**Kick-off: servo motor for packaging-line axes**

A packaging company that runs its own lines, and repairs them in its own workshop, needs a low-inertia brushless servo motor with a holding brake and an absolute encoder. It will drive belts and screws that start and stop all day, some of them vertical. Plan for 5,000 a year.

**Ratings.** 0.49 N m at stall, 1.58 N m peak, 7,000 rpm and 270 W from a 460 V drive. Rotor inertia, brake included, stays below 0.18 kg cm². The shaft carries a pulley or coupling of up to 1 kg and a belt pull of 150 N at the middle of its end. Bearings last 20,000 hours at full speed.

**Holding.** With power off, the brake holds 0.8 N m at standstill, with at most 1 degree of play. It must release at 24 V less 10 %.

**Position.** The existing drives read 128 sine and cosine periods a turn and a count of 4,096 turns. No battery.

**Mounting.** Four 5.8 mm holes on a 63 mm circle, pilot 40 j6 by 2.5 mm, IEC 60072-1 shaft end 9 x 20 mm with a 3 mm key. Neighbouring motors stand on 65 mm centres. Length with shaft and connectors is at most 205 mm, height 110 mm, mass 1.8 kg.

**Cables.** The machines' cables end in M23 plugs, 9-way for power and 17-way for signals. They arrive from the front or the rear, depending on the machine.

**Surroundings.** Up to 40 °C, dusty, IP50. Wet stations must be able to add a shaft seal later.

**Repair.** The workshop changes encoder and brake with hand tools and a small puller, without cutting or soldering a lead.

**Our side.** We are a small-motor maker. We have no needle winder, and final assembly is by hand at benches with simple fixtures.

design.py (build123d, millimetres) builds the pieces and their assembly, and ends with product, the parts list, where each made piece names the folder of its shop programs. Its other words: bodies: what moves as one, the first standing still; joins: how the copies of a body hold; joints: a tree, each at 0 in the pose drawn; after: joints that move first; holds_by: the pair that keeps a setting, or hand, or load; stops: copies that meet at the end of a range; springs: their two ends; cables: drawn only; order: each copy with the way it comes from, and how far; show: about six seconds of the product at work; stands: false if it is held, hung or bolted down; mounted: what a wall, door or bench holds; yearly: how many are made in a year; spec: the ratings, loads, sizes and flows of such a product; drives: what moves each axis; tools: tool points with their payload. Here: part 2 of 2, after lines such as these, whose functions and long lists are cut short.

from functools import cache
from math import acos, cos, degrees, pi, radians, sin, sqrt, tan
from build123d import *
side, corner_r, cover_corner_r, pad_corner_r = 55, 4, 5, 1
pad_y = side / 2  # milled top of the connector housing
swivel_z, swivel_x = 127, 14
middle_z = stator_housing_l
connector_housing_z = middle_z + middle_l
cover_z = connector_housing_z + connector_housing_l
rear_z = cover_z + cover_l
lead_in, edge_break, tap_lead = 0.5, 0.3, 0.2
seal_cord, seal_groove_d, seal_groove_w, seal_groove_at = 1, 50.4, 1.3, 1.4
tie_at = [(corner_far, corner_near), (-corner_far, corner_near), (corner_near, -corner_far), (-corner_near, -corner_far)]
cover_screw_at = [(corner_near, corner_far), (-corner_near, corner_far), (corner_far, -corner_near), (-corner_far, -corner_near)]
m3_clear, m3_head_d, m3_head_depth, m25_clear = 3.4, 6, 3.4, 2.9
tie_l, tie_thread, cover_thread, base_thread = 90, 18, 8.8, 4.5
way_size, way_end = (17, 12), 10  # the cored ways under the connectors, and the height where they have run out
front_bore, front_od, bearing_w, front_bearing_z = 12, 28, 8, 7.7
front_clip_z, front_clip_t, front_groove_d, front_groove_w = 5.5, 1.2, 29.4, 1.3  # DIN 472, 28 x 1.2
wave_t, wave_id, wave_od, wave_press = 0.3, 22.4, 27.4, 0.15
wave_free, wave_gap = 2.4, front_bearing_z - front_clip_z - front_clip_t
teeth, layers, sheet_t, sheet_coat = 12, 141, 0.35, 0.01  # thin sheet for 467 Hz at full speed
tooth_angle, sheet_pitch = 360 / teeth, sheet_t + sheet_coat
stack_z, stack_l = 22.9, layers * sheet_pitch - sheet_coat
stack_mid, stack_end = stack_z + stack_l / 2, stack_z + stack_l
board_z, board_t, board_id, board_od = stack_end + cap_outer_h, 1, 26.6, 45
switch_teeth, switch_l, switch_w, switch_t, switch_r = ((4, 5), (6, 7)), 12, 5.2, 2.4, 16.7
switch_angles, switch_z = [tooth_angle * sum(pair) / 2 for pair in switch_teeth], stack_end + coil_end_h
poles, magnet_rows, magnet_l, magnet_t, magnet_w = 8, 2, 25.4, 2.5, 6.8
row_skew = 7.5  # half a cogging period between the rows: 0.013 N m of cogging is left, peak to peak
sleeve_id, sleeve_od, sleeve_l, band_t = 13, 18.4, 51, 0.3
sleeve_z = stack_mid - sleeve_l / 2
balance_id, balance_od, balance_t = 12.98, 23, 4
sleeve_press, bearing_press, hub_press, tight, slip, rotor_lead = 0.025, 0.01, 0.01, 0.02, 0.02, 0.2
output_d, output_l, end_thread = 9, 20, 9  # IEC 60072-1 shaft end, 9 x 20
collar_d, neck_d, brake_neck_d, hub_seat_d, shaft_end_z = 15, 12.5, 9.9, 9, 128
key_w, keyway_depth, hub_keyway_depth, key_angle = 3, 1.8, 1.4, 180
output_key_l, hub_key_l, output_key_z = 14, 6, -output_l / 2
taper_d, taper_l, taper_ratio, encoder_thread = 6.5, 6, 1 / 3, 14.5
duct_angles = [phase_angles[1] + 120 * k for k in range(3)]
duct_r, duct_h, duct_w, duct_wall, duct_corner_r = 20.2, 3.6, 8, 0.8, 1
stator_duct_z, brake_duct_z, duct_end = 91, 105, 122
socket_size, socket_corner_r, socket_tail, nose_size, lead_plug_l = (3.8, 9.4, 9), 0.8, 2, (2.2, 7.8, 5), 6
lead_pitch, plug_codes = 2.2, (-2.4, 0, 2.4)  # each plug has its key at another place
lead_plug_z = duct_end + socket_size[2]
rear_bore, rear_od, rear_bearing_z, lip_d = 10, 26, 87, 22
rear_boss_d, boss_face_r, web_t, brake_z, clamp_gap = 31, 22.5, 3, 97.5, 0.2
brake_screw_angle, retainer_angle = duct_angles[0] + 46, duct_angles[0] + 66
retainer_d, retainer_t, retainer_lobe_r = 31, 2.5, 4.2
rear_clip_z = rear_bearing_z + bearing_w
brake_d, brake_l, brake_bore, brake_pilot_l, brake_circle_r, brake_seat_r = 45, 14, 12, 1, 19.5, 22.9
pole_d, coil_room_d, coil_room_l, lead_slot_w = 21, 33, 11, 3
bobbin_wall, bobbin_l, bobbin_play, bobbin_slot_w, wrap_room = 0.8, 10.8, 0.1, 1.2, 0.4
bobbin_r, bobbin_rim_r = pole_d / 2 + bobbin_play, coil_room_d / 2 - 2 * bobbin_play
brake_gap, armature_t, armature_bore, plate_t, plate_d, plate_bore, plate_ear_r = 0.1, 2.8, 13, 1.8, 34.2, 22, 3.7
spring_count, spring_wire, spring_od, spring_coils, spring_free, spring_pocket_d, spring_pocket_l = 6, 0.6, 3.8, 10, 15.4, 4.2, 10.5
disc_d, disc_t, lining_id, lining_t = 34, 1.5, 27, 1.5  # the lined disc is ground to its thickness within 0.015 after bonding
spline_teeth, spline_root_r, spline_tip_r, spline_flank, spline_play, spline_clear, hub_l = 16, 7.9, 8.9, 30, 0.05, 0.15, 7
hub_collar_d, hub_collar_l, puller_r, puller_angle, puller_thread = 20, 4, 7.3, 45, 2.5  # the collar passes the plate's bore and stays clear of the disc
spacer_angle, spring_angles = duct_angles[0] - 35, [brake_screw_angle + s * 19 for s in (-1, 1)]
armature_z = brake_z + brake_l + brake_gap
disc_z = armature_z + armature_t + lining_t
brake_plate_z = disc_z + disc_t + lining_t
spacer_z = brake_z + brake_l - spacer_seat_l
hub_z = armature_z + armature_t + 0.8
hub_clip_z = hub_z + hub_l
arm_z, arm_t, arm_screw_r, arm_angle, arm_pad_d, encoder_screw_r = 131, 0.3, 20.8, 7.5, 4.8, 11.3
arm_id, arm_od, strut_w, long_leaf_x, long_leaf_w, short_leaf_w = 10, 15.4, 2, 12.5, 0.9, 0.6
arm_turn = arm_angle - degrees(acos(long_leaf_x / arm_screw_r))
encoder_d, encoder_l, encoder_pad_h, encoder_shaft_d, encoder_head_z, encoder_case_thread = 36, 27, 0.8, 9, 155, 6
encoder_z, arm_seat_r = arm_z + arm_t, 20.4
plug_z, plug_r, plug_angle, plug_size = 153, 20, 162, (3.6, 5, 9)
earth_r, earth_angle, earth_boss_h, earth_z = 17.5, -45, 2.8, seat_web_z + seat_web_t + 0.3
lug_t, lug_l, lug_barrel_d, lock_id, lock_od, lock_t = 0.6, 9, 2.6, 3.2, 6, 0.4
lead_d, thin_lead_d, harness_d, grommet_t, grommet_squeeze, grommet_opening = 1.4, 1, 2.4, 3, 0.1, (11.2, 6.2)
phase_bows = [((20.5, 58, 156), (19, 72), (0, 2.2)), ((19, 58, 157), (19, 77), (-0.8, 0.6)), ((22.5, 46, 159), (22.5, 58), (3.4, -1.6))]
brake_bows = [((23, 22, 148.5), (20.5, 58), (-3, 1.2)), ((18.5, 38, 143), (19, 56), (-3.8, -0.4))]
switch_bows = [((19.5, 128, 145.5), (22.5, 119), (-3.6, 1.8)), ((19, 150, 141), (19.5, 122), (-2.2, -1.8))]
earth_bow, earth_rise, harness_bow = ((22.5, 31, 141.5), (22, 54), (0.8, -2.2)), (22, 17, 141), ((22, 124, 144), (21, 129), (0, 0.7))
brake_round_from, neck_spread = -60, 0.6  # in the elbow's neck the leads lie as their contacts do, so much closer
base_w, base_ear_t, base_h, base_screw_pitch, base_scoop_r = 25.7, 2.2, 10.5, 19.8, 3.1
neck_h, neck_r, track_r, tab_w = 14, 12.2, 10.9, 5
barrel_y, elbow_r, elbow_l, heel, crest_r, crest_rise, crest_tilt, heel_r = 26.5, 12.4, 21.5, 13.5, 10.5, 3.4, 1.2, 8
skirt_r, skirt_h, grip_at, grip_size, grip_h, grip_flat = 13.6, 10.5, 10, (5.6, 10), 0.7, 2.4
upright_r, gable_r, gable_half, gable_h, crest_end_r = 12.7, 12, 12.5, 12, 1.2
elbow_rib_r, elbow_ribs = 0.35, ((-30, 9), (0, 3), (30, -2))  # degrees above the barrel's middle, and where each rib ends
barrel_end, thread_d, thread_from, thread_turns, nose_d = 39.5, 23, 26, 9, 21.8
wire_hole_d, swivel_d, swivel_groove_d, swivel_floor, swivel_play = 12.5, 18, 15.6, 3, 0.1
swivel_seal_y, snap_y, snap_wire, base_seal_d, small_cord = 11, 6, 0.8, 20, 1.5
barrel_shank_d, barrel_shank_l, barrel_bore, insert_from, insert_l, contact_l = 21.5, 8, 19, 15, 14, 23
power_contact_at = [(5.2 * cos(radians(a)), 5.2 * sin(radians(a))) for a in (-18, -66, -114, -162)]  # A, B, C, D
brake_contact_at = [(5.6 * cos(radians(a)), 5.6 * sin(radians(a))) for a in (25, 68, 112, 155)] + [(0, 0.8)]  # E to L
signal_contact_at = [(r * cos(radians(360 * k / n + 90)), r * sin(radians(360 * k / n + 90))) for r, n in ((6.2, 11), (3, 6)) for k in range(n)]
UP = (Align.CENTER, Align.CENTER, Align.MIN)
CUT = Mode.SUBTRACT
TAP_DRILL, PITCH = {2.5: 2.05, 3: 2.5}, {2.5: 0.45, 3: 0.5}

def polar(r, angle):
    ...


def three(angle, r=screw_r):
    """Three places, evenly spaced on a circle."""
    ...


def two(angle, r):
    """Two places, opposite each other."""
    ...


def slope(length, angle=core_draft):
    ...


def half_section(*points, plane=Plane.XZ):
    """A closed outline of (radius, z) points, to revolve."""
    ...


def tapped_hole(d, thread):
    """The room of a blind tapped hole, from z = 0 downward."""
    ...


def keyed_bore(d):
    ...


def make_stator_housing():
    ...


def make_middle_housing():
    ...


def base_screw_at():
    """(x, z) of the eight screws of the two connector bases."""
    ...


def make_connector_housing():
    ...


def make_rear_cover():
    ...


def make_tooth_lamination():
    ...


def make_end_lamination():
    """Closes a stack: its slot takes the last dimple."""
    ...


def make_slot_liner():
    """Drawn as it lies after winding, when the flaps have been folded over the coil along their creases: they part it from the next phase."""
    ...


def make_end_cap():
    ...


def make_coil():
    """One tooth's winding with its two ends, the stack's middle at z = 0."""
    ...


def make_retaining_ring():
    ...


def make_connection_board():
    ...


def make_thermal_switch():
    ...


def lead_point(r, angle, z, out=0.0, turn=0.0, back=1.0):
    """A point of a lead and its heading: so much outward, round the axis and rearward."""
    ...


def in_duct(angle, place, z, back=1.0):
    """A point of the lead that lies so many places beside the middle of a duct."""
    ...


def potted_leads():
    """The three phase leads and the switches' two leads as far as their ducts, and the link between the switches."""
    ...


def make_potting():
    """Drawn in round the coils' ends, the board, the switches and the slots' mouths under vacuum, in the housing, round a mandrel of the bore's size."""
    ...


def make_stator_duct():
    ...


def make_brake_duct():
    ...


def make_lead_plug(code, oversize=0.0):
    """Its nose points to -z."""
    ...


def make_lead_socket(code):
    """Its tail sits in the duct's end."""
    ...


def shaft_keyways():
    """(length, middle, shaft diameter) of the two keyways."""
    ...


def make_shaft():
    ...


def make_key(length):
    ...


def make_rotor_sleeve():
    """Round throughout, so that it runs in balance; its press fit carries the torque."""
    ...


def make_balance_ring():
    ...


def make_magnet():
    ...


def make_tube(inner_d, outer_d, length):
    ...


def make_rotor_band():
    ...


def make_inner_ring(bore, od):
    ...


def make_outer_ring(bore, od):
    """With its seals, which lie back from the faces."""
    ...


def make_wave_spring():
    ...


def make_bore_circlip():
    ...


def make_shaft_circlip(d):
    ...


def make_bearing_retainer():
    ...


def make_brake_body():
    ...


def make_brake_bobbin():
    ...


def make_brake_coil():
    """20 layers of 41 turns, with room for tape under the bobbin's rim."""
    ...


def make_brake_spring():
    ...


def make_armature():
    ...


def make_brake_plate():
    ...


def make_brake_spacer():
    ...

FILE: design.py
def spline_corners(play=0.0, clear=0.0):
    """The hub's spline, or with play on the flanks and clearance at tips and roots the disc's. A gap lies on +x."""
    pitch_r = (spline_root_r + spline_tip_r) / 2
    half = (pi * pitch_r / spline_teeth + play) / 2
    flank = [(r, half - slope(r - pitch_r, spline_flank)) for r in (spline_root_r + clear, spline_tip_r + clear)]
    tooth = [Vector(x, -y) for x, y in flank] + [Vector(x, y) for x, y in flank[::-1]]
    return [tuple(corner.rotate(Axis.Z, 360 * (k + 0.5) / spline_teeth))[:2] for k in range(spline_teeth) for corner in tooth]


def spline_outline(play=0.0, clear=0.0):
    with BuildSketch() as outline:
        Polygon(*spline_corners(play, clear), align=None)
    return outline.sketch


def make_brake_hub():
    with BuildPart() as hub:
        extrude(spline_outline(), hub_l)
        with Locations((0, 0, hub_l - hub_collar_l)):
            Cylinder(hub_collar_d / 2, hub_collar_l, align=UP)
        extrude(keyed_bore(hub_seat_d), hub_l, mode=CUT)
        Cone(hub_seat_d / 2 + 0.3, hub_seat_d / 2, 0.3, align=UP, mode=CUT)
        revolve(half_section((spline_tip_r - lead_in, 0), (spline_tip_r + lead_in, 0), (spline_tip_r + lead_in, 2 * lead_in)), Axis.Z, mode=CUT)
        with Locations([(*xy, hub_l) for xy in two(puller_angle, puller_r)]):  # threads for the puller's screws
            add(tapped_hole(2.5, puller_thread), mode=CUT)
    return hub.part


def make_brake_disc():
    with BuildPart() as disc:
        Cylinder(disc_d / 2, disc_t, align=UP)
        extrude(spline_outline(spline_play, spline_clear), disc_t, mode=CUT)
    return disc.part


def make_brake_lining():
    return make_tube(lining_id, disc_d, lining_t)


# ---- Encoder
def arm_holes():
    """In the torque arm's own frame: the two holes on the encoder, then the two on the housing."""
    return two(90, encoder_screw_r) + two(arm_angle - arm_turn, arm_screw_r)


def torque_arm_outline():
    """Two long leaves along y lead to the housing, two short ones along x to the encoder; a strut with an eye for the shaft joins their corners."""
    corner, reach = Vector(long_leaf_x, -encoder_screw_r), arm_holes()[2][1]
    with BuildSketch() as outline:
        Circle(arm_od / 2)
        SlotCenterToCenter(2 * corner.length - strut_w / 2, strut_w, rotation=-degrees(acos(long_leaf_x / corner.length)))
        with Locations(arm_holes()):
            Circle(arm_pad_d / 2)
        with PolarLocations(0, 2):
            with Locations(corner):
                Circle(strut_w / 2 - edge_break)
                Rectangle(long_leaf_w, reach + encoder_screw_r, align=(Align.CENTER, Align.MIN))
                Rectangle(long_leaf_x, short_leaf_w, align=(Align.MAX, Align.CENTER))
        fillet(sharp_corners(outline.sketch), edge_break)
    return outline.sketch


def sharp_corners(sketch):
    """The vertices at which an outline turns by more than 20 degrees."""
    edges = sketch.faces()[0].outer_wire().order_edges()
    turns = [edge @ 0 for edge, before in zip(edges, [edges[-1], *edges]) if (edge % 0).get_angle(before % 1) > 20]
    return [v for v in sketch.vertices() if any((Vector(v) - turn).length < 0.001 for turn in turns)]


def make_torque_arm():
    """Stiff round the axis only, 210 N m/rad. Across it the leaves give with 5 and 32 N/mm: 0.05 of run-out puts 1.6 N on the encoder's bearings and 250 MPa in a leaf."""
    with BuildPart() as arm:
        extrude(torque_arm_outline(), arm_t)
        Hole(arm_id / 2)
        with Locations(arm_holes()):
            Hole(m25_clear / 2)
    return arm.part


def make_encoder_case():
    end = encoder_pad_h + encoder_l
    with BuildPart() as case:
        revolve(half_section((encoder_shaft_d / 2 + 0.05, encoder_pad_h), (encoder_d / 2 - lead_in, encoder_pad_h), (encoder_d / 2, encoder_pad_h + lead_in), (encoder_d / 2, 10), (encoder_d / 2 - 0.3, 10),
                             (encoder_d / 2 - 0.3, end - 1.5), (encoder_d / 2 - 1.8, end), (encoder_shaft_d / 2 + 0.05, end)), Axis.Z)
        with Locations(case_screw_at):
            Cylinder(2.6, encoder_pad_h, align=UP)
            Cylinder(1.25, encoder_case_thread, align=UP, mode=CUT)
        # Keyed 9-way socket, open round the case toward the top
        with Locations((0, 0, plug_z - encoder_z)), PolarLocations(plug_r, 1, plug_angle):
            with Locations((-0.6, 0.5)):
                Box(plug_size[0] + 2.4, plug_size[1] + 1, plug_size[2] + 1.2)
            add(make_encoder_plug(-tight), mode=CUT)
    return case.part


def make_encoder_plug(oversize=0.0):
    with BuildPart() as plug:
        Box(*plug_size[:2], plug_size[2] + oversize)
        with Locations((-plug_size[0] / 2, 0, plug_size[2] / 4)):  # key
            Box(0.6, plug_size[1], 1)
        with Locations((0, -plug_size[1] / 2 - 1)):
            Box(plug_size[0], 2, plug_size[2])
    return plug.part


def make_encoder_shaft():
    """Its taper enters the motor's shaft at z = 0, the end of that shaft."""
    reach, seat, end = taper_l - 0.5, encoder_head_z - shaft_end_z, encoder_z + encoder_pad_h + encoder_l - shaft_end_z
    with BuildPart() as shaft:
        revolve(half_section((1.6, -reach), ((taper_d - reach * taper_ratio) / 2, -reach), ((taper_d + 2 * taper_ratio) / 2, 2), (encoder_shaft_d / 2, 2), (encoder_shaft_d / 2, end),
                             (m3_head_d / 2, end), (m3_head_d / 2, seat), (1.6, seat)), Axis.Z)
    return shaft.part


def make_earth_lug():
    with BuildPart() as lug:
        with BuildSketch():
            Circle(2.9)
            Rectangle(lug_barrel_d - 0.4, lug_l, align=(Align.CENTER, Align.MIN))
            Circle(1.6, mode=CUT)
        extrude(amount=lug_t)
        with BuildSketch(Plane.XZ.offset(-lug_l)):
            with Locations((0, lug_barrel_d / 2)):
                Circle(lug_barrel_d / 2)
        extrude(amount=4)
    return lug.part


def make_lead_grommet():
    """Lines the mouth of a cast way, where the leads twist with the swivel. The pigtail's plugs and the earth lug pass its opening."""
    with BuildPart() as grommet:
        with BuildSketch():
            SlotOverall(*[v + 2 * grommet_squeeze for v in way_size])
            SlotOverall(*grommet_opening, mode=CUT)
        extrude(amount=-grommet_t)
    return grommet.part


# ---- Connectors
def make_connector_base():
    """The elbow's tab runs round the +y half of the neck, and meets the fuller half at each end."""
    with BuildPart() as base:
        with BuildSketch():
            RectangleRounded(base_w, base_w, 2.6)
        extrude(amount=base_h)
        revolve(half_section((base_w / 2, base_h), (base_w / 2 + 3, base_h - 4), (base_w, base_h - 4), (base_w, base_h)), Axis.Z, mode=CUT)
        with Locations((0, 0, base_h)):
            Cylinder(neck_r, neck_h - base_h - swivel_play, align=UP)
        with BuildSketch(Plane.XY.offset(base_h)):
            with Locations((0, -tab_w / 2)):
                Rectangle(base_w + 2, base_w, align=(Align.CENTER, Align.MIN))
            Circle(track_r, mode=CUT)
        extrude(amount=neck_h, mode=CUT)
        with BuildSketch(Plane.XY.offset(base_ear_t)):
            with PolarLocations(0, 4):
                with Locations((base_screw_pitch / 2 - base_scoop_r, base_screw_pitch / 2 - base_scoop_r)):
                    RectangleRounded(base_w / 2, base_w / 2, base_scoop_r, align=Align.MIN)
            Circle(track_r + 0.5, mode=CUT)
        extrude(amount=neck_h, mode=CUT)
        with GridLocations(base_screw_pitch, base_screw_pitch, 2, 2):
            Cylinder(1.35, base_ear_t, align=UP, mode=CUT)
        r, seal_r = swivel_d / 2, base_seal_d / 2
        revolve(half_section((0, 0), (wire_hole_d / 2, 0), (wire_hole_d / 2, swivel_floor), (r, swivel_floor), (r, snap_y - snap_wire / 2), (r + snap_wire / 2, snap_y - snap_wire / 2),
                             (r + snap_wire / 2, snap_y + snap_wire / 2), (r, snap_y + snap_wire / 2), (r, neck_h - 1.2), (r + 0.6, neck_h), (0, neck_h)), Axis.Z, mode=CUT)
        add(make_tube(base_seal_d - 0.4, base_seal_d + 2 * small_cord + 0.8, 0.77 * small_cord), mode=CUT)
    return base.part


def make_connector_elbow():
    mitre = Plane((0, 0, barrel_y), z_dir=(1, 0, 1))
    with BuildPart() as lying:
        with Locations((elbow_l / 2 - heel, 0, barrel_y)):
            Cylinder(elbow_r, elbow_l + 2 * heel, rotation=(0, 90, 0))
        with Locations((0, 0, barrel_y + crest_rise)):
            Cylinder(crest_r, 2 * elbow_l + 4, rotation=(0, 90 + crest_tilt, 0))
        split(bisect_by=Plane.YZ.offset(elbow_l), keep=Keep.BOTTOM)
        split(bisect_by=Plane.YZ.offset(-heel))
        for angle, end in elbow_ribs:
            with BuildSketch(Plane.YZ.offset(end)):
                with Locations([(s * polar(elbow_r, angle)[0], barrel_y + polar(elbow_r, angle)[1]) for s in (1, -1)]):
                    Circle(elbow_rib_r)
            extrude(amount=elbow_l - 2 - end)
        split(bisect_by=mitre)
        with BuildPart():  # grip pad with three facets on each side
            with BuildSketch(Plane.XZ):
                with Locations((grip_at, barrel_y)):
                    RectangleRounded(*grip_size, 1)
            extrude(amount=elbow_r + grip_h, both=True)
            with BuildSketch(Plane.YZ):
                with Locations((0, barrel_y)):
                    facets = [(elbow_r - 0.4, -grip_size[1] / 2), (elbow_r + grip_h, -grip_flat / 2), (elbow_r + grip_h, grip_flat / 2), (elbow_r - 0.4, grip_size[1] / 2)]
                    Polygon(*facets, *[(-y, -z) for y, z in facets], align=None)
            extrude(amount=elbow_l, mode=Mode.INTERSECT)
    with BuildPart() as elbow:
        with BuildSketch(Plane.XY.offset(neck_h)):
            Circle(upright_r)
            with Locations((heel_r - heel, 0)):
                Circle(heel_r)
        extrude(amount=barrel_y)
        split(bisect_by=mitre, keep=Keep.BOTTOM)
        with BuildPart():  # skirt, flat on both sides
            with Locations((0, 0, neck_h)):
                Cone(skirt_r, elbow_r - 0.5, skirt_h, align=UP)
            Box(2 * base_w, 2 * elbow_r - 0.4, 2 * barrel_y, align=UP, mode=Mode.INTERSECT)
        with BuildPart(mode=CUT):  # a gable in each side leaves the round neck bare
            with BuildSketch(Plane.XZ) as gable:
                Polygon((-gable_half, neck_h), (gable_half, neck_h), (0, neck_h + gable_h), align=None)
                fillet(gable.vertices().group_by(Axis.Y)[-1], 3)
            extrude(amount=base_w, both=True)
            Cylinder(gable_r, 2 * barrel_y, align=UP, mode=CUT)
        add(lying.part)
        with BuildSketch(Plane.XZ) as profile:  # the crest's two ends are rounded
            top = [(x, barrel_y + crest_rise + crest_r - slope(x, crest_tilt) + 0.05) for x in (elbow_l + 0.05, -heel - 0.05)]
            Polygon((top[1][0], 0), (top[0][0], 0), *top, align=None)
            fillet([v for v in profile.vertices() if v.Y > barrel_y], crest_end_r)
        extrude(amount=base_w, both=True, mode=Mode.INTERSECT)
        with BuildSketch(Plane.XY.offset(neck_h)):  # stop tab
            Circle(heel - 0.2)
            Circle(track_r + 0.2, mode=CUT)
            Rectangle(base_w, tab_w, align=(Align.MAX, Align.CENTER), mode=Mode.INTERSECT)
        extrude(amount=base_h + 0.4 - neck_h)
        r, foot = swivel_d / 2 - swivel_play / 2, swivel_floor + swivel_play
        revolve(half_section((0, foot), (r - lead_in, foot), (r, foot + lead_in), (r, snap_y - snap_wire / 2), (r - snap_wire, snap_y - snap_wire / 2), (r - snap_wire, snap_y + snap_wire / 2), (r, snap_y + snap_wire / 2),
                             (r, swivel_seal_y - 1), (swivel_groove_d / 2, swivel_seal_y - 1), (swivel_groove_d / 2, swivel_seal_y + 1), (r, swivel_seal_y + 1), (r, neck_h), (0, neck_h)), Axis.Z)
        # Room for the leads, and the seat of the barrel
        Cylinder(wire_hole_d / 2, barrel_y, align=UP, mode=CUT)
        revolve(half_section((0, -wire_hole_d / 2 - 1), (5, -wire_hole_d / 2 - 1), (barrel_bore / 2 - 0.5, -3), (barrel_bore / 2 - 0.5, elbow_l - barrel_shank_l), (barrel_shank_d / 2, elbow_l - barrel_shank_l),
                             (barrel_shank_d / 2, elbow_l), (0, elbow_l), plane=Plane((0, 0, barrel_y), x_dir=(0, 0, 1), z_dir=(0, 1, 0))), Axis((0, 0, barrel_y), (1, 0, 0)), mode=CUT)
    return elbow.part


def make_connector_barrel():
    """Along z, measured from the swivel's axis. Three flats break the thread for the quarter-turn plug."""
    root_r, nose_r, start = thread_d / 2 - 0.55, nose_d / 2, elbow_l - barrel_shank_l
    thread = [p for k in range(thread_turns) for p in ((root_r, thread_from + k), (thread_d / 2, thread_from + k + 0.5))]
    with BuildPart() as barrel:
        revolve(half_section((barrel_bore / 2 - 0.5, start), (barrel_shank_d / 2, start), (barrel_shank_d / 2, elbow_l + 1.5), (thread_d / 2, elbow_l + 1.7), (thread_d / 2, elbow_l + 2.6), (root_r - 0.3, elbow_l + 2.8),
                             (root_r - 0.3, thread_from - 0.3), *thread, (nose_r, thread_from + thread_turns), (nose_r, barrel_end - lead_in), (nose_r - lead_in, barrel_end),
                             (barrel_bore / 2 + 0.3, barrel_end), (barrel_bore / 2, barrel_end - 0.3), (barrel_bore / 2, insert_from), (barrel_bore / 2 - 0.5, insert_from)), Axis.Z)
        with BuildSketch(Plane.XY.offset(thread_from)):
            with PolarLocations(root_r + 1.05, 3, 90):
                Rectangle(2, thread_d)
        extrude(amount=thread_turns, mode=CUT)
    return barrel.part


def make_insert(contacts):
    """contacts: (diameter, places)."""
    with BuildPart() as insert:
        with Locations((0, 0, insert_from)):
            Cylinder((barrel_bore + tight) / 2, insert_l, align=UP)
            for d, places in contacts:
                with Locations(places):
                    Cylinder((d - tight) / 2, insert_l, align=UP, mode=CUT)
        with Locations((0, 0, insert_from + insert_l)):  # shroud with the coding key
            add(make_tube(barrel_bore - 1.6, barrel_bore, 9))
            with Locations((0, barrel_bore / 2 - 1.2)):
                Box(1.6, 1.4, 9, align=UP)
    return insert.part


def make_power_insert():
    return make_insert([(2, power_contact_at), (1, brake_contact_at)])


def make_feedback_insert():
    return make_insert([(1, signal_contact_at)])


def make_contact(d):
    with BuildPart() as contact:
        Cylinder(d / 2, contact_l, align=UP)
        chamfer(contact.edges().sort_by(Axis.Z)[-1], d / 4)
    return contact.part


def make_o_ring(bore, cord):
    with BuildPart() as ring:
        Torus((bore + cord) / 2, cord / 2)
    return ring.part


def make_snap_ring():
    with BuildPart() as ring:
        with BuildSketch(Plane.XZ):
            with Locations((swivel_d / 2, 0)):
                Rectangle(snap_wire, snap_wire - 0.05)
        revolve(axis=Axis.Z, revolution_arc=335)
    return ring.part


# ---- Screws
def make_screw(d, length, head):
    """head: "cap" (ISO 4762), "button" (ISO 7380) or "pan" (ISO 7045)."""
    head_d, head_h, drive = {("cap", 3): (5.5, 3, 2.5), ("cap", 2.5): (4.5, 2.5, 2), ("button", 3): (5.7, 1.65, 2), ("button", 2.5): (4.7, 1.4, 1.5), ("pan", 2.5): (5, 2.1, 2.6)}[head, d]
    with BuildPart() as screw:
        Cylinder(head_d / 2, head_h, align=UP)
        fillet(screw.edges().sort_by(Axis.Z)[-1], 0.3 if head == "cap" else head_h * 0.6)
        with Locations((0, 0, -length)):
            Cylinder(d / 2, length, align=UP)
        chamfer(screw.edges().sort_by(Axis.Z)[0], 0.12 * d)
        with BuildSketch(Plane.XY.offset(head_h)):
            if head == "pan":
                Rectangle(drive, 0.7)
                Rectangle(0.7, drive)
            else:
                RegularPolygon(drive / 2, 6, major_radius=False)
        extrude(amount=-0.55 * head_h, mode=CUT)
    return screw.part


# ---- Places. The motor lies on its side with the flange face at x = 0 and the shaft toward +x.
MOTOR = Plane((0, 0, side / 2), x_dir=(0, -1, 0), z_dir=(-1, 0, 0)).location
FLIP = Rot(180, 0, 0)
FRONT, REAR, TOP = [1, 0, 0], [-1, 0, 0], [0, 0, 1]


def at(z, angle=0, xy=(0, 0)):
    return MOTOR * Pos(*xy, z) * Rot(0, 0, angle)


def swivel(sx):
    """The pad under the power (1) or feedback (-1) connector, with x rearward."""
    return Location((-swivel_z, -sx * swivel_x, side / 2 + pad_y), (0, 0, 180))


def barrel(sx):
    return swivel(sx) * Plane((0, 0, barrel_y), x_dir=(0, 1, 0), z_dir=(1, 0, 0)).location


def on_duct(k, z):
    return at(z, duct_angles[k], polar(duct_r, duct_angles[k]))


def key_place(length, z, d):
    return at(z, key_angle) * Pos(d / 2 - keyway_depth, 0, 0)


tooth_angles = [tooth_angle * k for k in range(1, teeth + 1)]
spring_at = [xy for angle in spring_angles for xy in three(angle, brake_circle_r)]
spacer_at, brake_screw_at = three(spacer_angle, brake_circle_r), three(brake_screw_angle, brake_circle_r)
case_screw_at, arm_screw_at = two(arm_turn + 90, encoder_screw_r), two(arm_angle, arm_screw_r)
magnet_angles = [360 * k / poles + (row - 0.5) * row_skew for row in range(magnet_rows) for k in range(poles)]
spring_z = brake_z + brake_l - spring_pocket_l
bobbin_z = brake_z + brake_l - coil_room_l
earth_at = polar(earth_r, earth_angle)
lug_place = at(earth_z + lock_t, earth_angle, earth_at)
SIDES = (1, -1)

if __name__ == "__main__":
    lamination, end_lamination, liner, cap, coil, ring, magnet = make_tooth_lamination(), make_end_lamination(), make_slot_liner(), make_end_cap(), make_coil(), make_retaining_ring(), make_magnet()
    spring, spacer, lining, joint_seal = make_brake_spring(), make_brake_spacer(), make_brake_lining(), make_o_ring(seal_groove_d, seal_cord)
    base, elbow, sleeve, snap_ring = make_connector_base(), make_connector_elbow(), make_connector_barrel(), make_snap_ring()
    base_seal, swivel_seal, thick_pin, thin_pin = make_o_ring(base_seal_d, small_cord), make_o_ring(swivel_groove_d, small_cord), make_contact(2), make_contact(1)
    tie_screw, cover_screw, retainer_screw, brake_screw = make_screw(3, tie_l, "cap"), make_screw(3, 25, "button"), make_screw(3, 10, "cap"), make_screw(2.5, 20, "cap")
    plate_screw, base_screw, arm_screw, case_screw = make_screw(2.5, 16, "button"), make_screw(2.5, 6, "cap"), make_screw(2.5, 6, "cap"), make_screw(2.5, 5, "pan")
    grommet, switch, duct, balance_ring = make_lead_grommet(), make_thermal_switch(), make_stator_duct(), make_balance_ring()
    output_key, hub_key = shaft_keyways()
    assembly = Compound(children=[
        at(0) * make_stator_housing(),  # Stator housing-1
        at(middle_z) * make_middle_housing(),  # Middle housing-1
        at(connector_housing_z) * make_connector_housing(),  # Connector housing-1
        at(cover_z) * make_rear_cover(),  # Rear cover-1
        *[at(z + seal_groove_at + seal_groove_w / 2) * joint_seal for z in (middle_z, connector_housing_z, cover_z)],  # Joint seal
        *[at(cover_z - m3_head_depth, 0, xy) * tie_screw for xy in tie_at],  # Tie screw
        *[at(rear_z, 0, xy) * cover_screw for xy in cover_screw_at],  # Cover screw
        *[at(stack_z + k * sheet_pitch, a) * lamination for a in tooth_angles for k in range(layers - 1)],  # Tooth lamination
        *[at(stack_end - sheet_t, a) * end_lamination for a in tooth_angles],  # End lamination
        *[at(stack_mid, a) * turn * liner for a in tooth_angles for turn in (Rot(), FLIP)],  # Slot liner
        *[place * cap for a in tooth_angles for place in (at(stack_z, a) * FLIP, at(stack_end, a))],  # End cap
        *[at(stack_mid, a) * coil for a in tooth_angles],  # Coil
        *[place * ring for place in (at(stack_z) * FLIP, at(stack_end))],  # Retaining ring
        *[at(switch_z, a) * switch for a in switch_angles],  # Thermal switch
        at(board_z) * make_connection_board(),  # Connection board-1
        at(0) * make_potting(),  # Potting-1
        *[on_duct(k, stator_duct_z) * duct for k in range(2)],  # Stator duct
        on_duct(2, brake_duct_z) * make_brake_duct(),  # Brake duct-1
        on_duct(0, duct_end) * make_lead_socket(plug_codes[0]),  # Phase socket-1
        on_duct(1, duct_end) * make_lead_socket(plug_codes[1]),  # Sensor socket-1
        on_duct(2, duct_end) * make_lead_socket(plug_codes[2]),  # Brake socket-1
        on_duct(0, lead_plug_z) * make_lead_plug(plug_codes[0]),  # Phase plug-1
        on_duct(1, lead_plug_z) * make_lead_plug(plug_codes[1]),  # Sensor plug-1
        on_duct(2, lead_plug_z) * make_lead_plug(plug_codes[2]),  # Brake plug-1
        at(0, key_angle) * make_shaft(),  # Shaft-1
        key_place(*output_key) * make_key(output_key_l),  # Output key-1
        key_place(*hub_key) * make_key(hub_key_l),  # Hub key-1
        at(sleeve_z) * make_rotor_sleeve(),  # Rotor sleeve-1
        *[at(z) * balance_ring for z in (sleeve_z - balance_t, sleeve_z + sleeve_l)],  # Balance ring
        *[at(stack_mid + (k // poles - magnet_rows / 2) * magnet_l, a) * magnet for k, a in enumerate(magnet_angles)],  # Magnet
        at(stack_mid - magnet_rows * magnet_l / 2) * make_rotor_band(),  # Rotor band-1
        at(front_bearing_z) * make_inner_ring(front_bore, front_od),  # Front inner ring-1
        at(front_bearing_z) * make_outer_ring(front_bore, front_od),  # Front outer ring-1
        at(front_clip_z + front_clip_t - wave_press, 30) * make_wave_spring(),  # Wave spring-1
        at(front_clip_z) * make_bore_circlip(),  # Front circlip-1
        at(rear_bearing_z) * make_inner_ring(rear_bore, rear_od),  # Rear inner ring-1
        at(rear_bearing_z) * make_outer_ring(rear_bore, rear_od),  # Rear outer ring-1
        at(rear_clip_z) * make_shaft_circlip(rear_bore),  # Rear circlip-1
        at(rear_bearing_z - retainer_t, retainer_angle) * make_bearing_retainer(),  # Bearing retainer-1
        *[at(brake_z - m3_head_depth, 0, xy) * retainer_screw for xy in three(retainer_angle)],  # Retainer screw
        at(brake_z) * make_brake_body(),  # Brake body-1
        at(bobbin_z, duct_angles[2] - 180) * make_brake_bobbin(),  # Brake bobbin-1
        at(bobbin_z) * make_brake_coil(),  # Brake coil-1
        *[at(brake_z + brake_l, 0, xy) * brake_screw for xy in brake_screw_at],  # Brake screw
        *[at(spring_z, 0, xy) * spring for xy in spring_at],  # Brake spring
        at(armature_z, spacer_angle) * make_armature(),  # Armature-1
        at(hub_z, key_angle) * make_brake_hub(),  # Brake hub-1
        at(hub_clip_z) * make_shaft_circlip(hub_seat_d),  # Hub circlip-1
        at(disc_z, key_angle) * make_brake_disc(),  # Brake disc-1
        *[at(z) * lining for z in (disc_z - lining_t, disc_z + disc_t)],  # Brake lining
        *[at(spacer_z, 0, xy) * spacer for xy in spacer_at],  # Brake spacer
        at(brake_plate_z, spacer_angle) * make_brake_plate(),  # Brake plate-1
        *[at(brake_plate_z + plate_t, 0, xy) * plate_screw for xy in spacer_at],  # Plate screw
        at(encoder_z) * make_encoder_case(),  # Encoder case-1
        at(shaft_end_z) * make_encoder_shaft(),  # Encoder shaft-1
        at(plug_z, plug_angle, polar(plug_r, plug_angle)) * make_encoder_plug(),  # Encoder plug-1
        at(encoder_head_z) * make_screw(3, 40, "cap"),  # Encoder screw-1
        at(arm_z, arm_turn) * make_torque_arm(),  # Torque arm-1
        *[at(arm_z, 0, xy) * FLIP * case_screw for xy in case_screw_at],  # Case screw
        *[at(encoder_z, 0, xy) * arm_screw for xy in arm_screw_at],  # Arm screw
        at(earth_z, 0, earth_at) * make_tube(lock_id, lock_od, lock_t),  # Lock washer-1
        lug_place * make_earth_lug(),  # Earth lug-1
        lug_place * Pos(0, 0, lug_t) * make_screw(3, 6, "button"),  # Earth screw-1
        *[swivel(s) * grommet for s in SIDES],  # Lead grommet
        *[swivel(s) * Rot(0, 0, 90 + 90 * s) * base for s in SIDES],  # Connector base
        *[swivel(s) * Pos(0, 0, 0.385 * small_cord) * base_seal for s in SIDES],  # Base seal
        *[Pos(-z, -x, side / 2 + pad_y + base_ear_t) * base_screw for x, z in base_screw_at()],  # Base screw
        *[swivel(s) * elbow for s in SIDES],  # Connector elbow
        *[swivel(s) * Pos(0, 0, swivel_seal_y) * swivel_seal for s in SIDES],  # Swivel seal
        *[swivel(s) * Pos(0, 0, snap_y) * snap_ring for s in SIDES],  # Snap ring
        *[barrel(s) * sleeve for s in SIDES],  # Connector barrel
        barrel(1) * make_power_insert(),  # Power insert-1
        *[barrel(1) * Pos(*xy, insert_from - 1) * thick_pin for xy in power_contact_at],  # Power contact
        *[barrel(1) * Pos(*xy, insert_from - 1) * thin_pin for xy in brake_contact_at],  # Brake contact
        barrel(-1) * make_feedback_insert(),  # Feedback insert-1
        *[barrel(-1) * Pos(*xy, insert_from - 1) * thin_pin for xy in signal_contact_at],  # Signal contact
    ])


# ---- The product
def copies(name, count, first=1):
    return [f"{name}-{k}" for k in range(first, first + count)]


def put(names, way=None, travel=0, **more):
    return {"put": [names] if isinstance(names, str) else names, **({"from": way, "travel": travel} if way else {}), **more}


def world(x, y, z):
    return [round(v, 2) for v in (MOTOR * Pos(x, y, z)).position]


def outward(angle):
    """The direction away from the shaft's axis."""
    return [0, -cos(radians(angle)), sin(radians(angle))]


def stack(k):
    """The laminations of tooth k, front to rear."""
    return [*copies("Tooth lamination", layers - 1, (k - 1) * (layers - 1) + 1), f"End lamination-{k}"]


def tooth_steps(k):
    first, *rest = stack(k)
    return {"group": f"tooth {k}", "steps": [
        put(first), *[put(name, REAR, 2) for name in rest],
        put(f"Slot liner-{2 * k - 1}", outward(tooth_angle * k + 90), 8), put(f"Slot liner-{2 * k}", outward(tooth_angle * k - 90), 8),
        put(f"End cap-{2 * k - 1}", FRONT, 5), put(f"End cap-{2 * k}", REAR, 5), put(f"Coil-{k}", in_place="wound")]}


def beside(k):
    """The direction square to the joint between tooth k and the one before it."""
    return outward(tooth_angle * (k - 0.5) + 90)


def half_steps(first):
    """Tongues and grooves close sideways, so that no liner's flap slides along another."""
    return {"group": f"half {first}", "steps": [put(f"@tooth {first}"), *[put(f"@tooth {k}", beside(k), 10) for k in range(first + 1, first + teeth // 2)]]}


def tooth_joins(k):
    """Their dimples stack the sheets; the potting, drawn in under vacuum, bonds them and all that it touches. The housing's shrink on the ring of teeth stands in the sizes."""
    sheets = stack(k)
    return [*[[a, b, "glue"] for a, b in zip(sheets[1:], sheets)],
            *[[name, "Potting-1", "glue"] for name in (sheets[0], sheets[-1], f"Coil-{k}", *copies("End cap", 2, 2 * k - 1), *copies("Slot liner", 2, 2 * k - 1))],
            [f"Coil-{k}", "Connection board-1", "solder"]]


def on_frame(points):
    return [["frame", world(*place), [round(v, 3) for v in (-heading.Z, -heading.X, heading.Y)]] for place, heading in points]


def into_connector(sx, bow, contact):
    """From the crest of a bow forward, by a quarter turn up through a connector's grommet and base, and round its elbow to a contact."""
    _, (r, angle), place = bow
    body, pad, rise = ("power connector" if sx > 0 else "feedback connector"), swivel(sx), pad_y - grommet_t - polar(r, angle)[1]
    return [*on_frame([lead_point(r, angle, swivel_z + place[0] + rise + 0.5, back=-1)]), *[["frame", list((pad * Pos(*place, z)).position), TOP] for z in (-grommet_t, 0)],
            [body, list((pad * Pos(-neck_spread * contact[1], neck_spread * contact[0], neck_h)).position), TOP], [body, list((barrel(sx) * Pos(*contact, insert_from - 1)).position), REAR]]


def crest(bow, turn):
    return lead_point(*bow[0], turn=turn, back=0)


def round_encoder(bow):
    """The brake's leads run round the encoder to their crests."""
    r, end, z = bow[0]
    return [lead_point(r, brake_round_from + (end - brake_round_from) * k / 3, z, turn=1, back=0) for k in range(4)]


def cable(d, colour, through):
    return {"d": d, "finish": f"{colour} plastic", "through": through}


# The stator's and the brake's leads end at their sockets. Each M23 receptacle comes from the bench with its pigtail, crimped before the insert goes in.
socket_in, plug_out = duct_end - socket_tail, lead_plug_z + lead_plug_l
phase_ways, switch_ways, switch_link = potted_leads()
phase_leads = [lead for k, (colour, bow) in enumerate(zip(("brown", "black", "blue"), phase_bows)) for lead in (
    cable(lead_d, colour, on_frame([*phase_ways[k], in_duct(duct_angles[0], 1 - k, socket_in)])),
    cable(lead_d, colour, on_frame([in_duct(duct_angles[0], 1 - k, plug_out), crest(bow, 1)]) + into_connector(1, bow, power_contact_at[k])))]
earth_lead = cable(lead_d, "green", [
    ["frame", list((lug_place * Pos(0, lug_l, lug_barrel_d / 2)).position), outward(earth_angle + 90)],
    *on_frame([lead_point(*earth_rise, turn=1, back=0.5), crest(earth_bow, 1)]), *into_connector(1, earth_bow, power_contact_at[3])])
brake_leads = [lead for k, (colour, s, bow) in enumerate(zip(("white", "grey"), SIDES, brake_bows)) for lead in (
    cable(thin_lead_d, colour, on_frame([lead_point(bobbin_rim_r - wrap_room, duct_angles[2] + s * 2.2, bobbin_z + 1.5, out=1, back=0),
                                         in_duct(duct_angles[2], s / 3, brake_duct_z + 1), in_duct(duct_angles[2], s, socket_in)])),
    cable(thin_lead_d, colour, on_frame([in_duct(duct_angles[2], s, plug_out), *round_encoder(bow)]) + into_connector(1, bow, brake_contact_at[1 + k])))]
switch_leads = [lead for k, (s, bow) in enumerate(zip((-1, 1), switch_bows)) for lead in (
    cable(thin_lead_d, "yellow", on_frame([*switch_ways[k], in_duct(duct_angles[1], s, socket_in)])),
    cable(thin_lead_d, "yellow", on_frame([in_duct(duct_angles[1], s, plug_out), crest(bow, -1)]) + into_connector(-1, bow, signal_contact_at[12 + k])))]
encoder_lead = cable(harness_d, "grey", [
    ["frame", list((at(plug_z, plug_angle, polar(plug_r, plug_angle)) * Pos(0, -plug_size[1] / 2 - 2)).position), outward(plug_angle - 90)],
    *on_frame([lead_point(*harness_bow[0], back=-1)]), *into_connector(-1, harness_bow, (0, 0))])

BLACK, SHELL = "#1d1a1e paint", "#2c282d paint"
TEETH = range(1, teeth + 1)
magnets = copies("Magnet", poles * magnet_rows)
power_pins = [*copies("Power contact", len(power_contact_at)), *copies("Brake contact", len(brake_contact_at))]
signal_pins = copies("Signal contact", len(signal_contact_at))
ENCODER = "multi-turn absolute encoder 36 mm, 128 sin/cos periods, 4096 turns, 7-12 V 60 mA"
FRONT_BEARING, REAR_BEARING = "BEARING 6001 2RS C3", "BEARING 6000 2RS C3"  # sealed; the press on the shaft takes up most of their greater clearance
PLUGS = ("Phase", "Sensor", "Brake")
ELBOW, POWER, FEEDBACK = "M23 angled receptacle shell, quarter-turn ready", "M23 power insert, 9 crimp pins, 630 V 20 A", "M23 signal insert, 17 crimp pins, 125 V 3.6 A"


def made(folder, material, finish, **more):
    return {"folder": folder, "material": material, "finish": finish, **more}


def bought(name, material, finish, grams=None, **more):
    return {"bought": name, "material": material, "finish": finish, **({"grams": grams} if grams else {}), **more}


product = {
    "name": "Low-inertia servo motor, frame 63, with brake and multi-turn encoder",
    "yearly": 5000,
    "pieces": {
        "Stator housing": made("stator_housing", "aluminium A380", BLACK, inside="aluminium"),
        "Middle housing": made("middle_housing", "aluminium A380", BLACK),
        "Connector housing": made("connector_housing", "aluminium A380", BLACK),
        "Rear cover": made("rear_cover", "aluminium A380", BLACK),
        "Tooth lamination": made("tooth_lamination", "electrical steel M270-35A", "steel"),
        "End lamination": made("end_lamination", "electrical steel M270-35A", "steel"),
        "Slot liner": made("slot_liner", "card", "#e6dfc4 plastic"),  # calendered aramid paper, class H (220 C)
        "End cap": made("end_cap", "PBT-GF30 V0", "#d9d2b8 plastic"),
        "Retaining ring": made("retaining_ring", "PBT-GF30 V0", "#d9d2b8 plastic"),
        "Connection board": made("connection_board", "FR4", "green plastic"),
        "Stator duct": made("stator_duct", "phenolic laminate", "#b9a25c plastic"),  # glass-cloth laminate tube, class F
        "Brake duct": made("brake_duct", "phenolic laminate", "#b9a25c plastic"),

        "Balance ring": made("balance_ring", "aluminium 6061-T6", "aluminium"),
        "Shaft": made("shaft", "steel C45", "steel"),
        "Rotor sleeve": made("rotor_sleeve", "free-cutting steel 11SMnPb30", "steel"),
        "Bearing retainer": made("bearing_retainer", "structural steel S355", "zinc steel"),
        "Brake body": made("brake_body", "free-cutting steel 11SMnPb30", "zinc steel"),
        "Brake bobbin": made("brake_bobbin", "PBT-GF30 V0", "#d9d2b8 plastic"),
        "Brake spring": made("brake_spring", "spring steel", "steel"),
        "Armature": made("armature", "steel DC01", "blackened steel"),
        "Brake hub": made("brake_hub", "sintered steel", "steel"),
        "Brake disc": made("brake_disc", "steel DC01", "steel"),
        "Brake lining": made("brake_lining", "bakelite", "#5a4632 plastic"),  # filled phenolic friction compound
        "Brake spacer": made("brake_spacer", "free-cutting steel 11SMnPb30", "steel"),
        "Brake plate": made("brake_plate", "steel DC01", "blackened steel"),
        "Torque arm": made("torque_arm", "stainless spring steel 301", "stainless steel", flexible=True),
        "Lead grommet": made("lead_grommet", "rubber NBR", "black rubber"),
        "Coil": bought("enamelled copper wire 0.45 mm class H, inverter grade, 48 turns", "copper", "copper", 8.6),
        "Brake coil": bought("enamelled copper wire 0.19 mm, 820 turns in layers, 24 V 0.56 A", "copper", "copper", 18.5),
        "Potting": bought("filled epoxy potting resin, class H", "epoxy resin", "#3a2f2a plastic", 32),
        "Magnet": bought(f"NdFeB arc magnet N38UH, {magnet_w} x {magnet_t} x {magnet_l}", "NdFeB", "nickel", 3.3),
        "Rotor band": bought("aramid tape 0.1 mm, wound wet with epoxy", "aramid fabric", "#c9a83a plastic", 1.5),
        "Thermal switch": bought("thermal switch 140 C, normally closed, insulated", "PBT", "white plastic", 0.6),
        "Output key": bought("parallel key DIN 6885 A 3x3x14", "steel", "steel"),
        "Hub key": bought("parallel key DIN 6885 A 3x3x6", "steel", "steel"),
        "Front inner ring": bought(FRONT_BEARING, "steel", "steel", 7),
        "Front outer ring": bought(FRONT_BEARING, "steel", "steel", 14),
        "Rear inner ring": bought(REAR_BEARING, "steel", "steel", 6),
        "Rear outer ring": bought(REAR_BEARING, "steel", "steel", 13),
        "Wave spring": bought(f"wave spring washer for a 28 mm bearing bore, {wave_free} mm free, 50 N at {wave_gap:.0f} mm", "spring steel", "blackened steel", flexible=True),
        "Front circlip": bought("circlip DIN 472 28x1.2", "spring steel", "blackened steel", flexible=True),
        "Rear circlip": bought("circlip DIN 471 10x1", "spring steel", "blackened steel", flexible=True),
        "Hub circlip": bought("circlip DIN 471 9x1", "spring steel", "blackened steel", flexible=True),
        "Encoder case": bought(ENCODER, "aluminium", "aluminium", 55, threads=[
            {"male": False, "d": 2.5, "pitch": PITCH[2.5], "from": [*xy, 0], "to": [*xy, encoder_case_thread]} for xy in case_screw_at]),
        "Encoder shaft": bought(ENCODER, "stainless steel", "stainless steel", 13),
        "Encoder plug": bought("keyed crimp plug, 9-way, 1 mm pitch", "PA6", "white plastic", 0.4),
        **{f"{name} {half}": bought(f"keyed crimp {half}, 3-way, 600 V 5 A, code {code}", "PA6", "white plastic", 0.6) for name, code in zip(PLUGS, "ABC") for half in ("socket", "plug")},
        "Lock washer": bought("serrated lock washer DIN 6798 A 3.2", "spring steel", "zinc steel"),
        "Earth lug": bought("ring cable lug M3, 0.5 mm2", "copper", "tin"),
        "Connector base": bought("M23 swivel flange base 25.7, 180 deg", "zinc", SHELL, 18),
        "Connector elbow": bought(ELBOW, "zinc", SHELL, 28),
        "Connector barrel": bought(ELBOW, "zinc", "nickel", 11),
        "Snap ring": bought("snap ring 18 x 0.8", "spring steel", "steel", flexible=True),
        "Power insert": bought(POWER, "PA6", "#c8402a plastic", 4),
        "Power contact": bought(POWER, "brass", "gold"),
        "Brake contact": bought(POWER, "brass", "gold"),
        "Feedback insert": bought(FEEDBACK, "PA6", "#8fae5a plastic", 4),
        "Signal contact": bought(FEEDBACK, "brass", "gold"),
        "Joint seal": {"bought": "ORING 50x1", "material": "rubber NBR"},
        "Base seal": {"bought": "ORING 20x1.5", "material": "rubber NBR"},
        "Swivel seal": {"bought": "ORING 15.5x1.5", "material": "rubber NBR"},
        # Every screw is set with thread lock; the tie screws take 0.6 N m, the retainer's 0.25 N m
        "Tie screw": bought(f"long socket-head tie bolt M3, {tie_l} long, {tie_thread} threaded, class 12.9", "steel", "blackened steel", threads=[
            {"male": True, "d": 3, "pitch": PITCH[3], "from": [0, 0, tie_thread - tie_l], "to": [0, 0, -tie_l]}]),
        "Cover screw": {"bought": "ISO7380 M3x25", "finish": "blackened steel"},
        "Retainer screw": {"bought": "ISO4762 M3x10"},
        "Brake screw": {"bought": "ISO4762 M2.5x20"},
        "Plate screw": {"bought": "ISO7380 M2.5x16"},
        "Encoder screw": {"bought": "ISO4762 M3x40"},
        "Case screw": {"bought": "ISO7045 M2.5x5"},
        "Arm screw": {"bought": "ISO4762 M2.5x6"},
        "Earth screw": {"bought": "ISO7380 M3x6"},
        "Base screw": {"bought": "ISO4762 M2.5x6", "finish": "zinc steel"},
    },
    "bodies": {
        "frame": ["Stator housing-1"],
        "rotor": ["Shaft-1", "Output key-1", "Hub key-1", "Rotor sleeve-1", *copies("Balance ring", 2), *magnets, "Rotor band-1", "Front inner ring-1", "Rear inner ring-1", "Rear circlip-1",
                  "Brake hub-1", "Hub circlip-1", "Brake disc-1", *copies("Brake lining", 2), "Encoder shaft-1", "Encoder screw-1"],
        "armature": ["Armature-1"],
        "power connector": ["Connector elbow-1", "Connector barrel-1", "Swivel seal-1", "Power insert-1", *power_pins],
        "feedback connector": ["Connector elbow-2", "Connector barrel-2", "Swivel seal-2", "Feedback insert-1", *signal_pins],
    },
    "joins": [
        *[join for k in TEETH for join in tooth_joins(k)],
        *[[name, "Potting-1", "glue"] for name in ("Stator housing-1", "Connection board-1", *copies("Retaining ring", 2), *copies("Thermal switch", 2), *copies("Stator duct", 2))],
        *[[f"Thermal switch-{n}", f"Coil-{k}", "glue"] for n, pair in enumerate(switch_teeth, 1) for k in pair],
        *[[f"{name} socket-1", duct, "glue"] for name, duct in zip(PLUGS, (*copies("Stator duct", 2), "Brake duct-1"))], ["Brake duct-1", "Brake body-1", "glue"],
        *[[name, "Shaft-1", "press"] for name in ("Front inner ring-1", "Rear inner ring-1", "Output key-1", "Hub key-1", "Brake hub-1", "Rotor sleeve-1", *copies("Balance ring", 2))],
        *[[name, other, "glue"] for name in magnets for other in ("Rotor sleeve-1", "Rotor band-1")],
        *[[name, "Brake disc-1", "glue"] for name in copies("Brake lining", 2)],
        ["Brake coil-1", "Brake bobbin-1", "linked"], ["Brake bobbin-1", "Brake body-1", "glue"],
        *[[name, "Connector housing-1", "press"] for name in copies("Lead grommet", 2)],
        *[[f"{name} plug-1", f"{name} socket-1", "press"] for name in PLUGS],
        ["Encoder plug-1", "Encoder case-1", "press"], *[[f"Snap ring-{k}", f"Connector base-{k}", "snap"] for k in (1, 2)],
        ["Power insert-1", "Connector barrel-1", "press"], ["Feedback insert-1", "Connector barrel-2", "press"],
        *[[pin, "Power insert-1", "press"] for pin in power_pins], *[[pin, "Feedback insert-1", "press"] for pin in signal_pins],
    ],
    "joints": [
        {"name": "shaft", "type": "hinge", "on": "frame", "moves": "rotor", "at": world(0, 0, 0), "axis": FRONT, "after": {"brake": brake_gap}},
        # The brake's coil pulls the armature through this stroke, and its springs push it back
        {"name": "brake", "type": "slide", "on": "frame", "moves": "armature", "at": world(0, 0, armature_z), "axis": FRONT, "range": [0, brake_gap]},
        {"name": "power swivel", "type": "hinge", "on": "frame", "moves": "power connector", "at": list(swivel(1).position), "axis": TOP, "range": [0, 180],
         "holds_by": ["Swivel seal-1", "Connector base-1"]},
        {"name": "feedback swivel", "type": "hinge", "on": "frame", "moves": "feedback connector", "at": list(swivel(-1).position), "axis": TOP, "range": [-180, 0],
         "holds_by": ["Swivel seal-2", "Connector base-2"]},
    ],
    "stops": [
        {"joint": "brake", "at": 0, "between": ["Armature-1", "Brake lining-1"]},
        {"joint": "brake", "at": brake_gap, "between": ["Armature-1", "Brake body-1"]},
        *[{"joint": "power swivel", "at": end, "between": ["Connector elbow-1", "Connector base-1"]} for end in (0, 180)],
        *[{"joint": "feedback swivel", "at": end, "between": ["Connector elbow-2", "Connector base-2"]} for end in (-180, 0)],
    ],
    "springs": [{"copy": f"Brake spring-{k}", "from": ["frame", world(*xy, spring_z)], "to": ["armature", world(*xy, armature_z)]} for k, xy in enumerate(spring_at, 1)],
    "drives": [
        {"joint": "shaft", "by": ["Coil-1", "Magnet-1"], "rated": 0.49, "peak": 1.58, "speed": 7000 * 6, "brake": True},
    ],
    "tools": [{"on": "Shaft-1", "at": world(0, 0, output_key_z), "payload_kg": 1}],
    # Supply and signals; the drive with its fuses and earth, its stop circuit and the brake's relay and suppressor stand in the cabinet.
    #   Phases: drive, 3 x 460 V, 1.3 A rms at stall, 4.3 A peak; power pins A, B, C; 0.5 mm2 leads by the phase plug and a duct to the connection board, which joins the coils in star.
    #   Earth: power pin D; 0.5 mm2 lead to the lug on the connector housing.
    #   Brake: drive's relay, 24 V 0.56 A; power pins F, G; two 0.25 mm2 leads by the brake plug and its duct. The springs close it when the stop circuit cuts the supply.
    #   Encoder: drive, 9 V 60 mA on feedback pins 11, 12; sine, cosine and data pairs on pins 1 to 6; one 8-core harness with a keyed plug.
    #   Thermal switches, in series: drive's input, feedback pins 13, 14; two 0.25 mm2 leads with reinforced insulation, by the sensor plug and a duct.
    "cables": [*phase_leads, earth_lead, *brake_leads, *switch_leads, cable(thin_lead_d, "yellow", on_frame(switch_link)), encoder_lead],
    "order": [
        *[tooth_steps(k) for k in TEETH],
        *[half_steps(first) for first in (1, teeth // 2 + 1)],
        {"group": "stator", "steps": [
            put("@half 1"), put(f"@half {teeth // 2 + 1}", beside(teeth // 2 + 1), 10),
            put("Retaining ring-1", FRONT, 12), put("Retaining ring-2", REAR, 15), put(copies("Thermal switch", 2), REAR, 10), put("Connection board-1", REAR, 10)]},
        {"group": "rotor", "steps": [
            put("Shaft-1"), put("Balance ring-1", REAR, 115), put("Rotor sleeve-1", REAR, 110), put("Balance ring-2", REAR, 60),
            *[put(name, outward(angle), 8) for name, angle in zip(magnets, magnet_angles)], put("Rotor band-1", in_place="wound"),
            # Here the rotor is balanced on its journals, with half keys
            put("Bearing retainer-1", REAR, 50), put(["Rear inner ring-1", "Rear outer ring-1"], REAR, 45), put("Rear circlip-1", REAR, 40),
            put("Middle housing-1", REAR, 55), put(copies("Retainer screw", 3), REAR, 25)]},
        {"group": "brake coil", "steps": [put("Brake bobbin-1"), put("Brake coil-1", in_place="wound")]},
        {"group": "lined disc", "steps": [put("Brake disc-1"), put("Brake lining-1", FRONT, 5), put("Brake lining-2", REAR, 5)]},
        # A mandrel centres the disc and presses the plate down on the springs; gap, release and torque are tested before the brake is fitted
        {"group": "brake", "steps": [
            put("Brake body-1"), put("@brake coil", REAR, 15), put("Brake duct-1", REAR, 12), put("Brake socket-1", REAR, 5), put(copies("Brake spacer", 3), REAR, 12),
            put(copies("Brake spring", spring_count), REAR, 20), put("Armature-1", REAR, 25), put("@lined disc", REAR, 20), put("Brake plate-1", REAR, 15), put(copies("Plate screw", 3), REAR, 25)]},
        {"group": "encoder", "steps": [put(["Encoder case-1", "Encoder shaft-1"]), put("Torque arm-1", FRONT, 15), put(copies("Case screw", 2), FRONT, 15),
                                       put("Encoder plug-1", outward(plug_angle - 90), 8)]},
        *[{"group": name, "steps": [put([f"Connector elbow-{k}", f"Connector barrel-{k}"]), put([insert, *pins], REAR, 35),
                                    put(f"Swivel seal-{k}", [0, 0, -1], 12), put(f"Snap ring-{k}", [0, 0, -1], 8)]}
          for k, name, insert, pins in ((1, "power elbow", "Power insert-1", power_pins), (2, "feedback elbow", "Feedback insert-1", signal_pins))],
        # The housing is heated to 200 C for the stator; the potting fixture holds the two ducts
        put("Stator housing-1"), put("@stator", REAR, 80), put("Potting-1", in_place="poured"), put(copies("Stator duct", 2), REAR, 10), put(["Phase socket-1", "Sensor socket-1"], REAR, 5),
        put("Joint seal-1", REAR, 55), put("@rotor", REAR, 155),
        put(["Front inner ring-1", "Front outer ring-1"], FRONT, 40), put("Wave spring-1", FRONT, 30), put("Front circlip-1", FRONT, 30),
        put("Hub key-1", outward(key_angle), 6), put("@brake", REAR, 40), put(copies("Brake screw", 3), REAR, 45), put("Brake hub-1", REAR, 20), put("Hub circlip-1", REAR, 10),
        put("Joint seal-2", REAR, 25), put("Connector housing-1", REAR, 30), put(copies("Tie screw", 4), REAR, 80),
        put(copies("Lead grommet", 2), TOP, 10), put(copies("Base seal", 2), TOP, 10), put(copies("Connector base", 2), TOP, 15), put(copies("Base screw", 8), TOP, 25),
        # Each pigtail drops through its base, plugs first, and is plugged in from the open rear
        put("@power elbow", TOP, 20), put("@feedback elbow", TOP, 20), put([f"{name} plug-1" for name in PLUGS], REAR, 25),
        put("Lock washer-1", REAR, 30), put("Earth lug-1", REAR, 30), put("Earth screw-1", REAR, 35),
        put("@encoder", REAR, 40), put("Encoder screw-1", REAR, 50), put(copies("Arm screw", 2), REAR, 40),
        put("Joint seal-3", REAR, 15), put("Rear cover-1", REAR, 20), put(copies("Cover screw", 4), REAR, 30), put("Output key-1", outward(key_angle), 6),
    ],
    "show": [
        {"move": {"power swivel": 180}, "seconds": 0.8}, {"move": {"feedback swivel": -180}, "seconds": 0.8}, {"move": {"brake": brake_gap}, "seconds": 0.2},
        {"move": {"shaft": 720}, "seconds": 1.4}, {"move": {"shaft": 630}, "seconds": 0.5}, {"move": {"shaft": 0}, "seconds": 1.2}, {"move": {"brake": 0}, "seconds": 0.2},
        {"move": {"power swivel": 0}, "seconds": 0.6}, {"move": {"feedback swivel": 0}, "seconds": 0.6},
    ],
    "stands": False,
    "mounted": ["Stator housing-1"],
    "spec": {"size": [output_l + swivel_z + barrel_end, side, 96], "grams": 1600, "volts": 460, "watts": 270, "ip": 50, "mates": [["Stator housing-1", "PCD 63"]],
             "loads": [{"joint": "shaft", "newton_metres": 1.58}, {"on": "Shaft-1", "newtons": 150, "way": [0, 0, -1], "at": world(0, 0, output_key_z)}]},
}
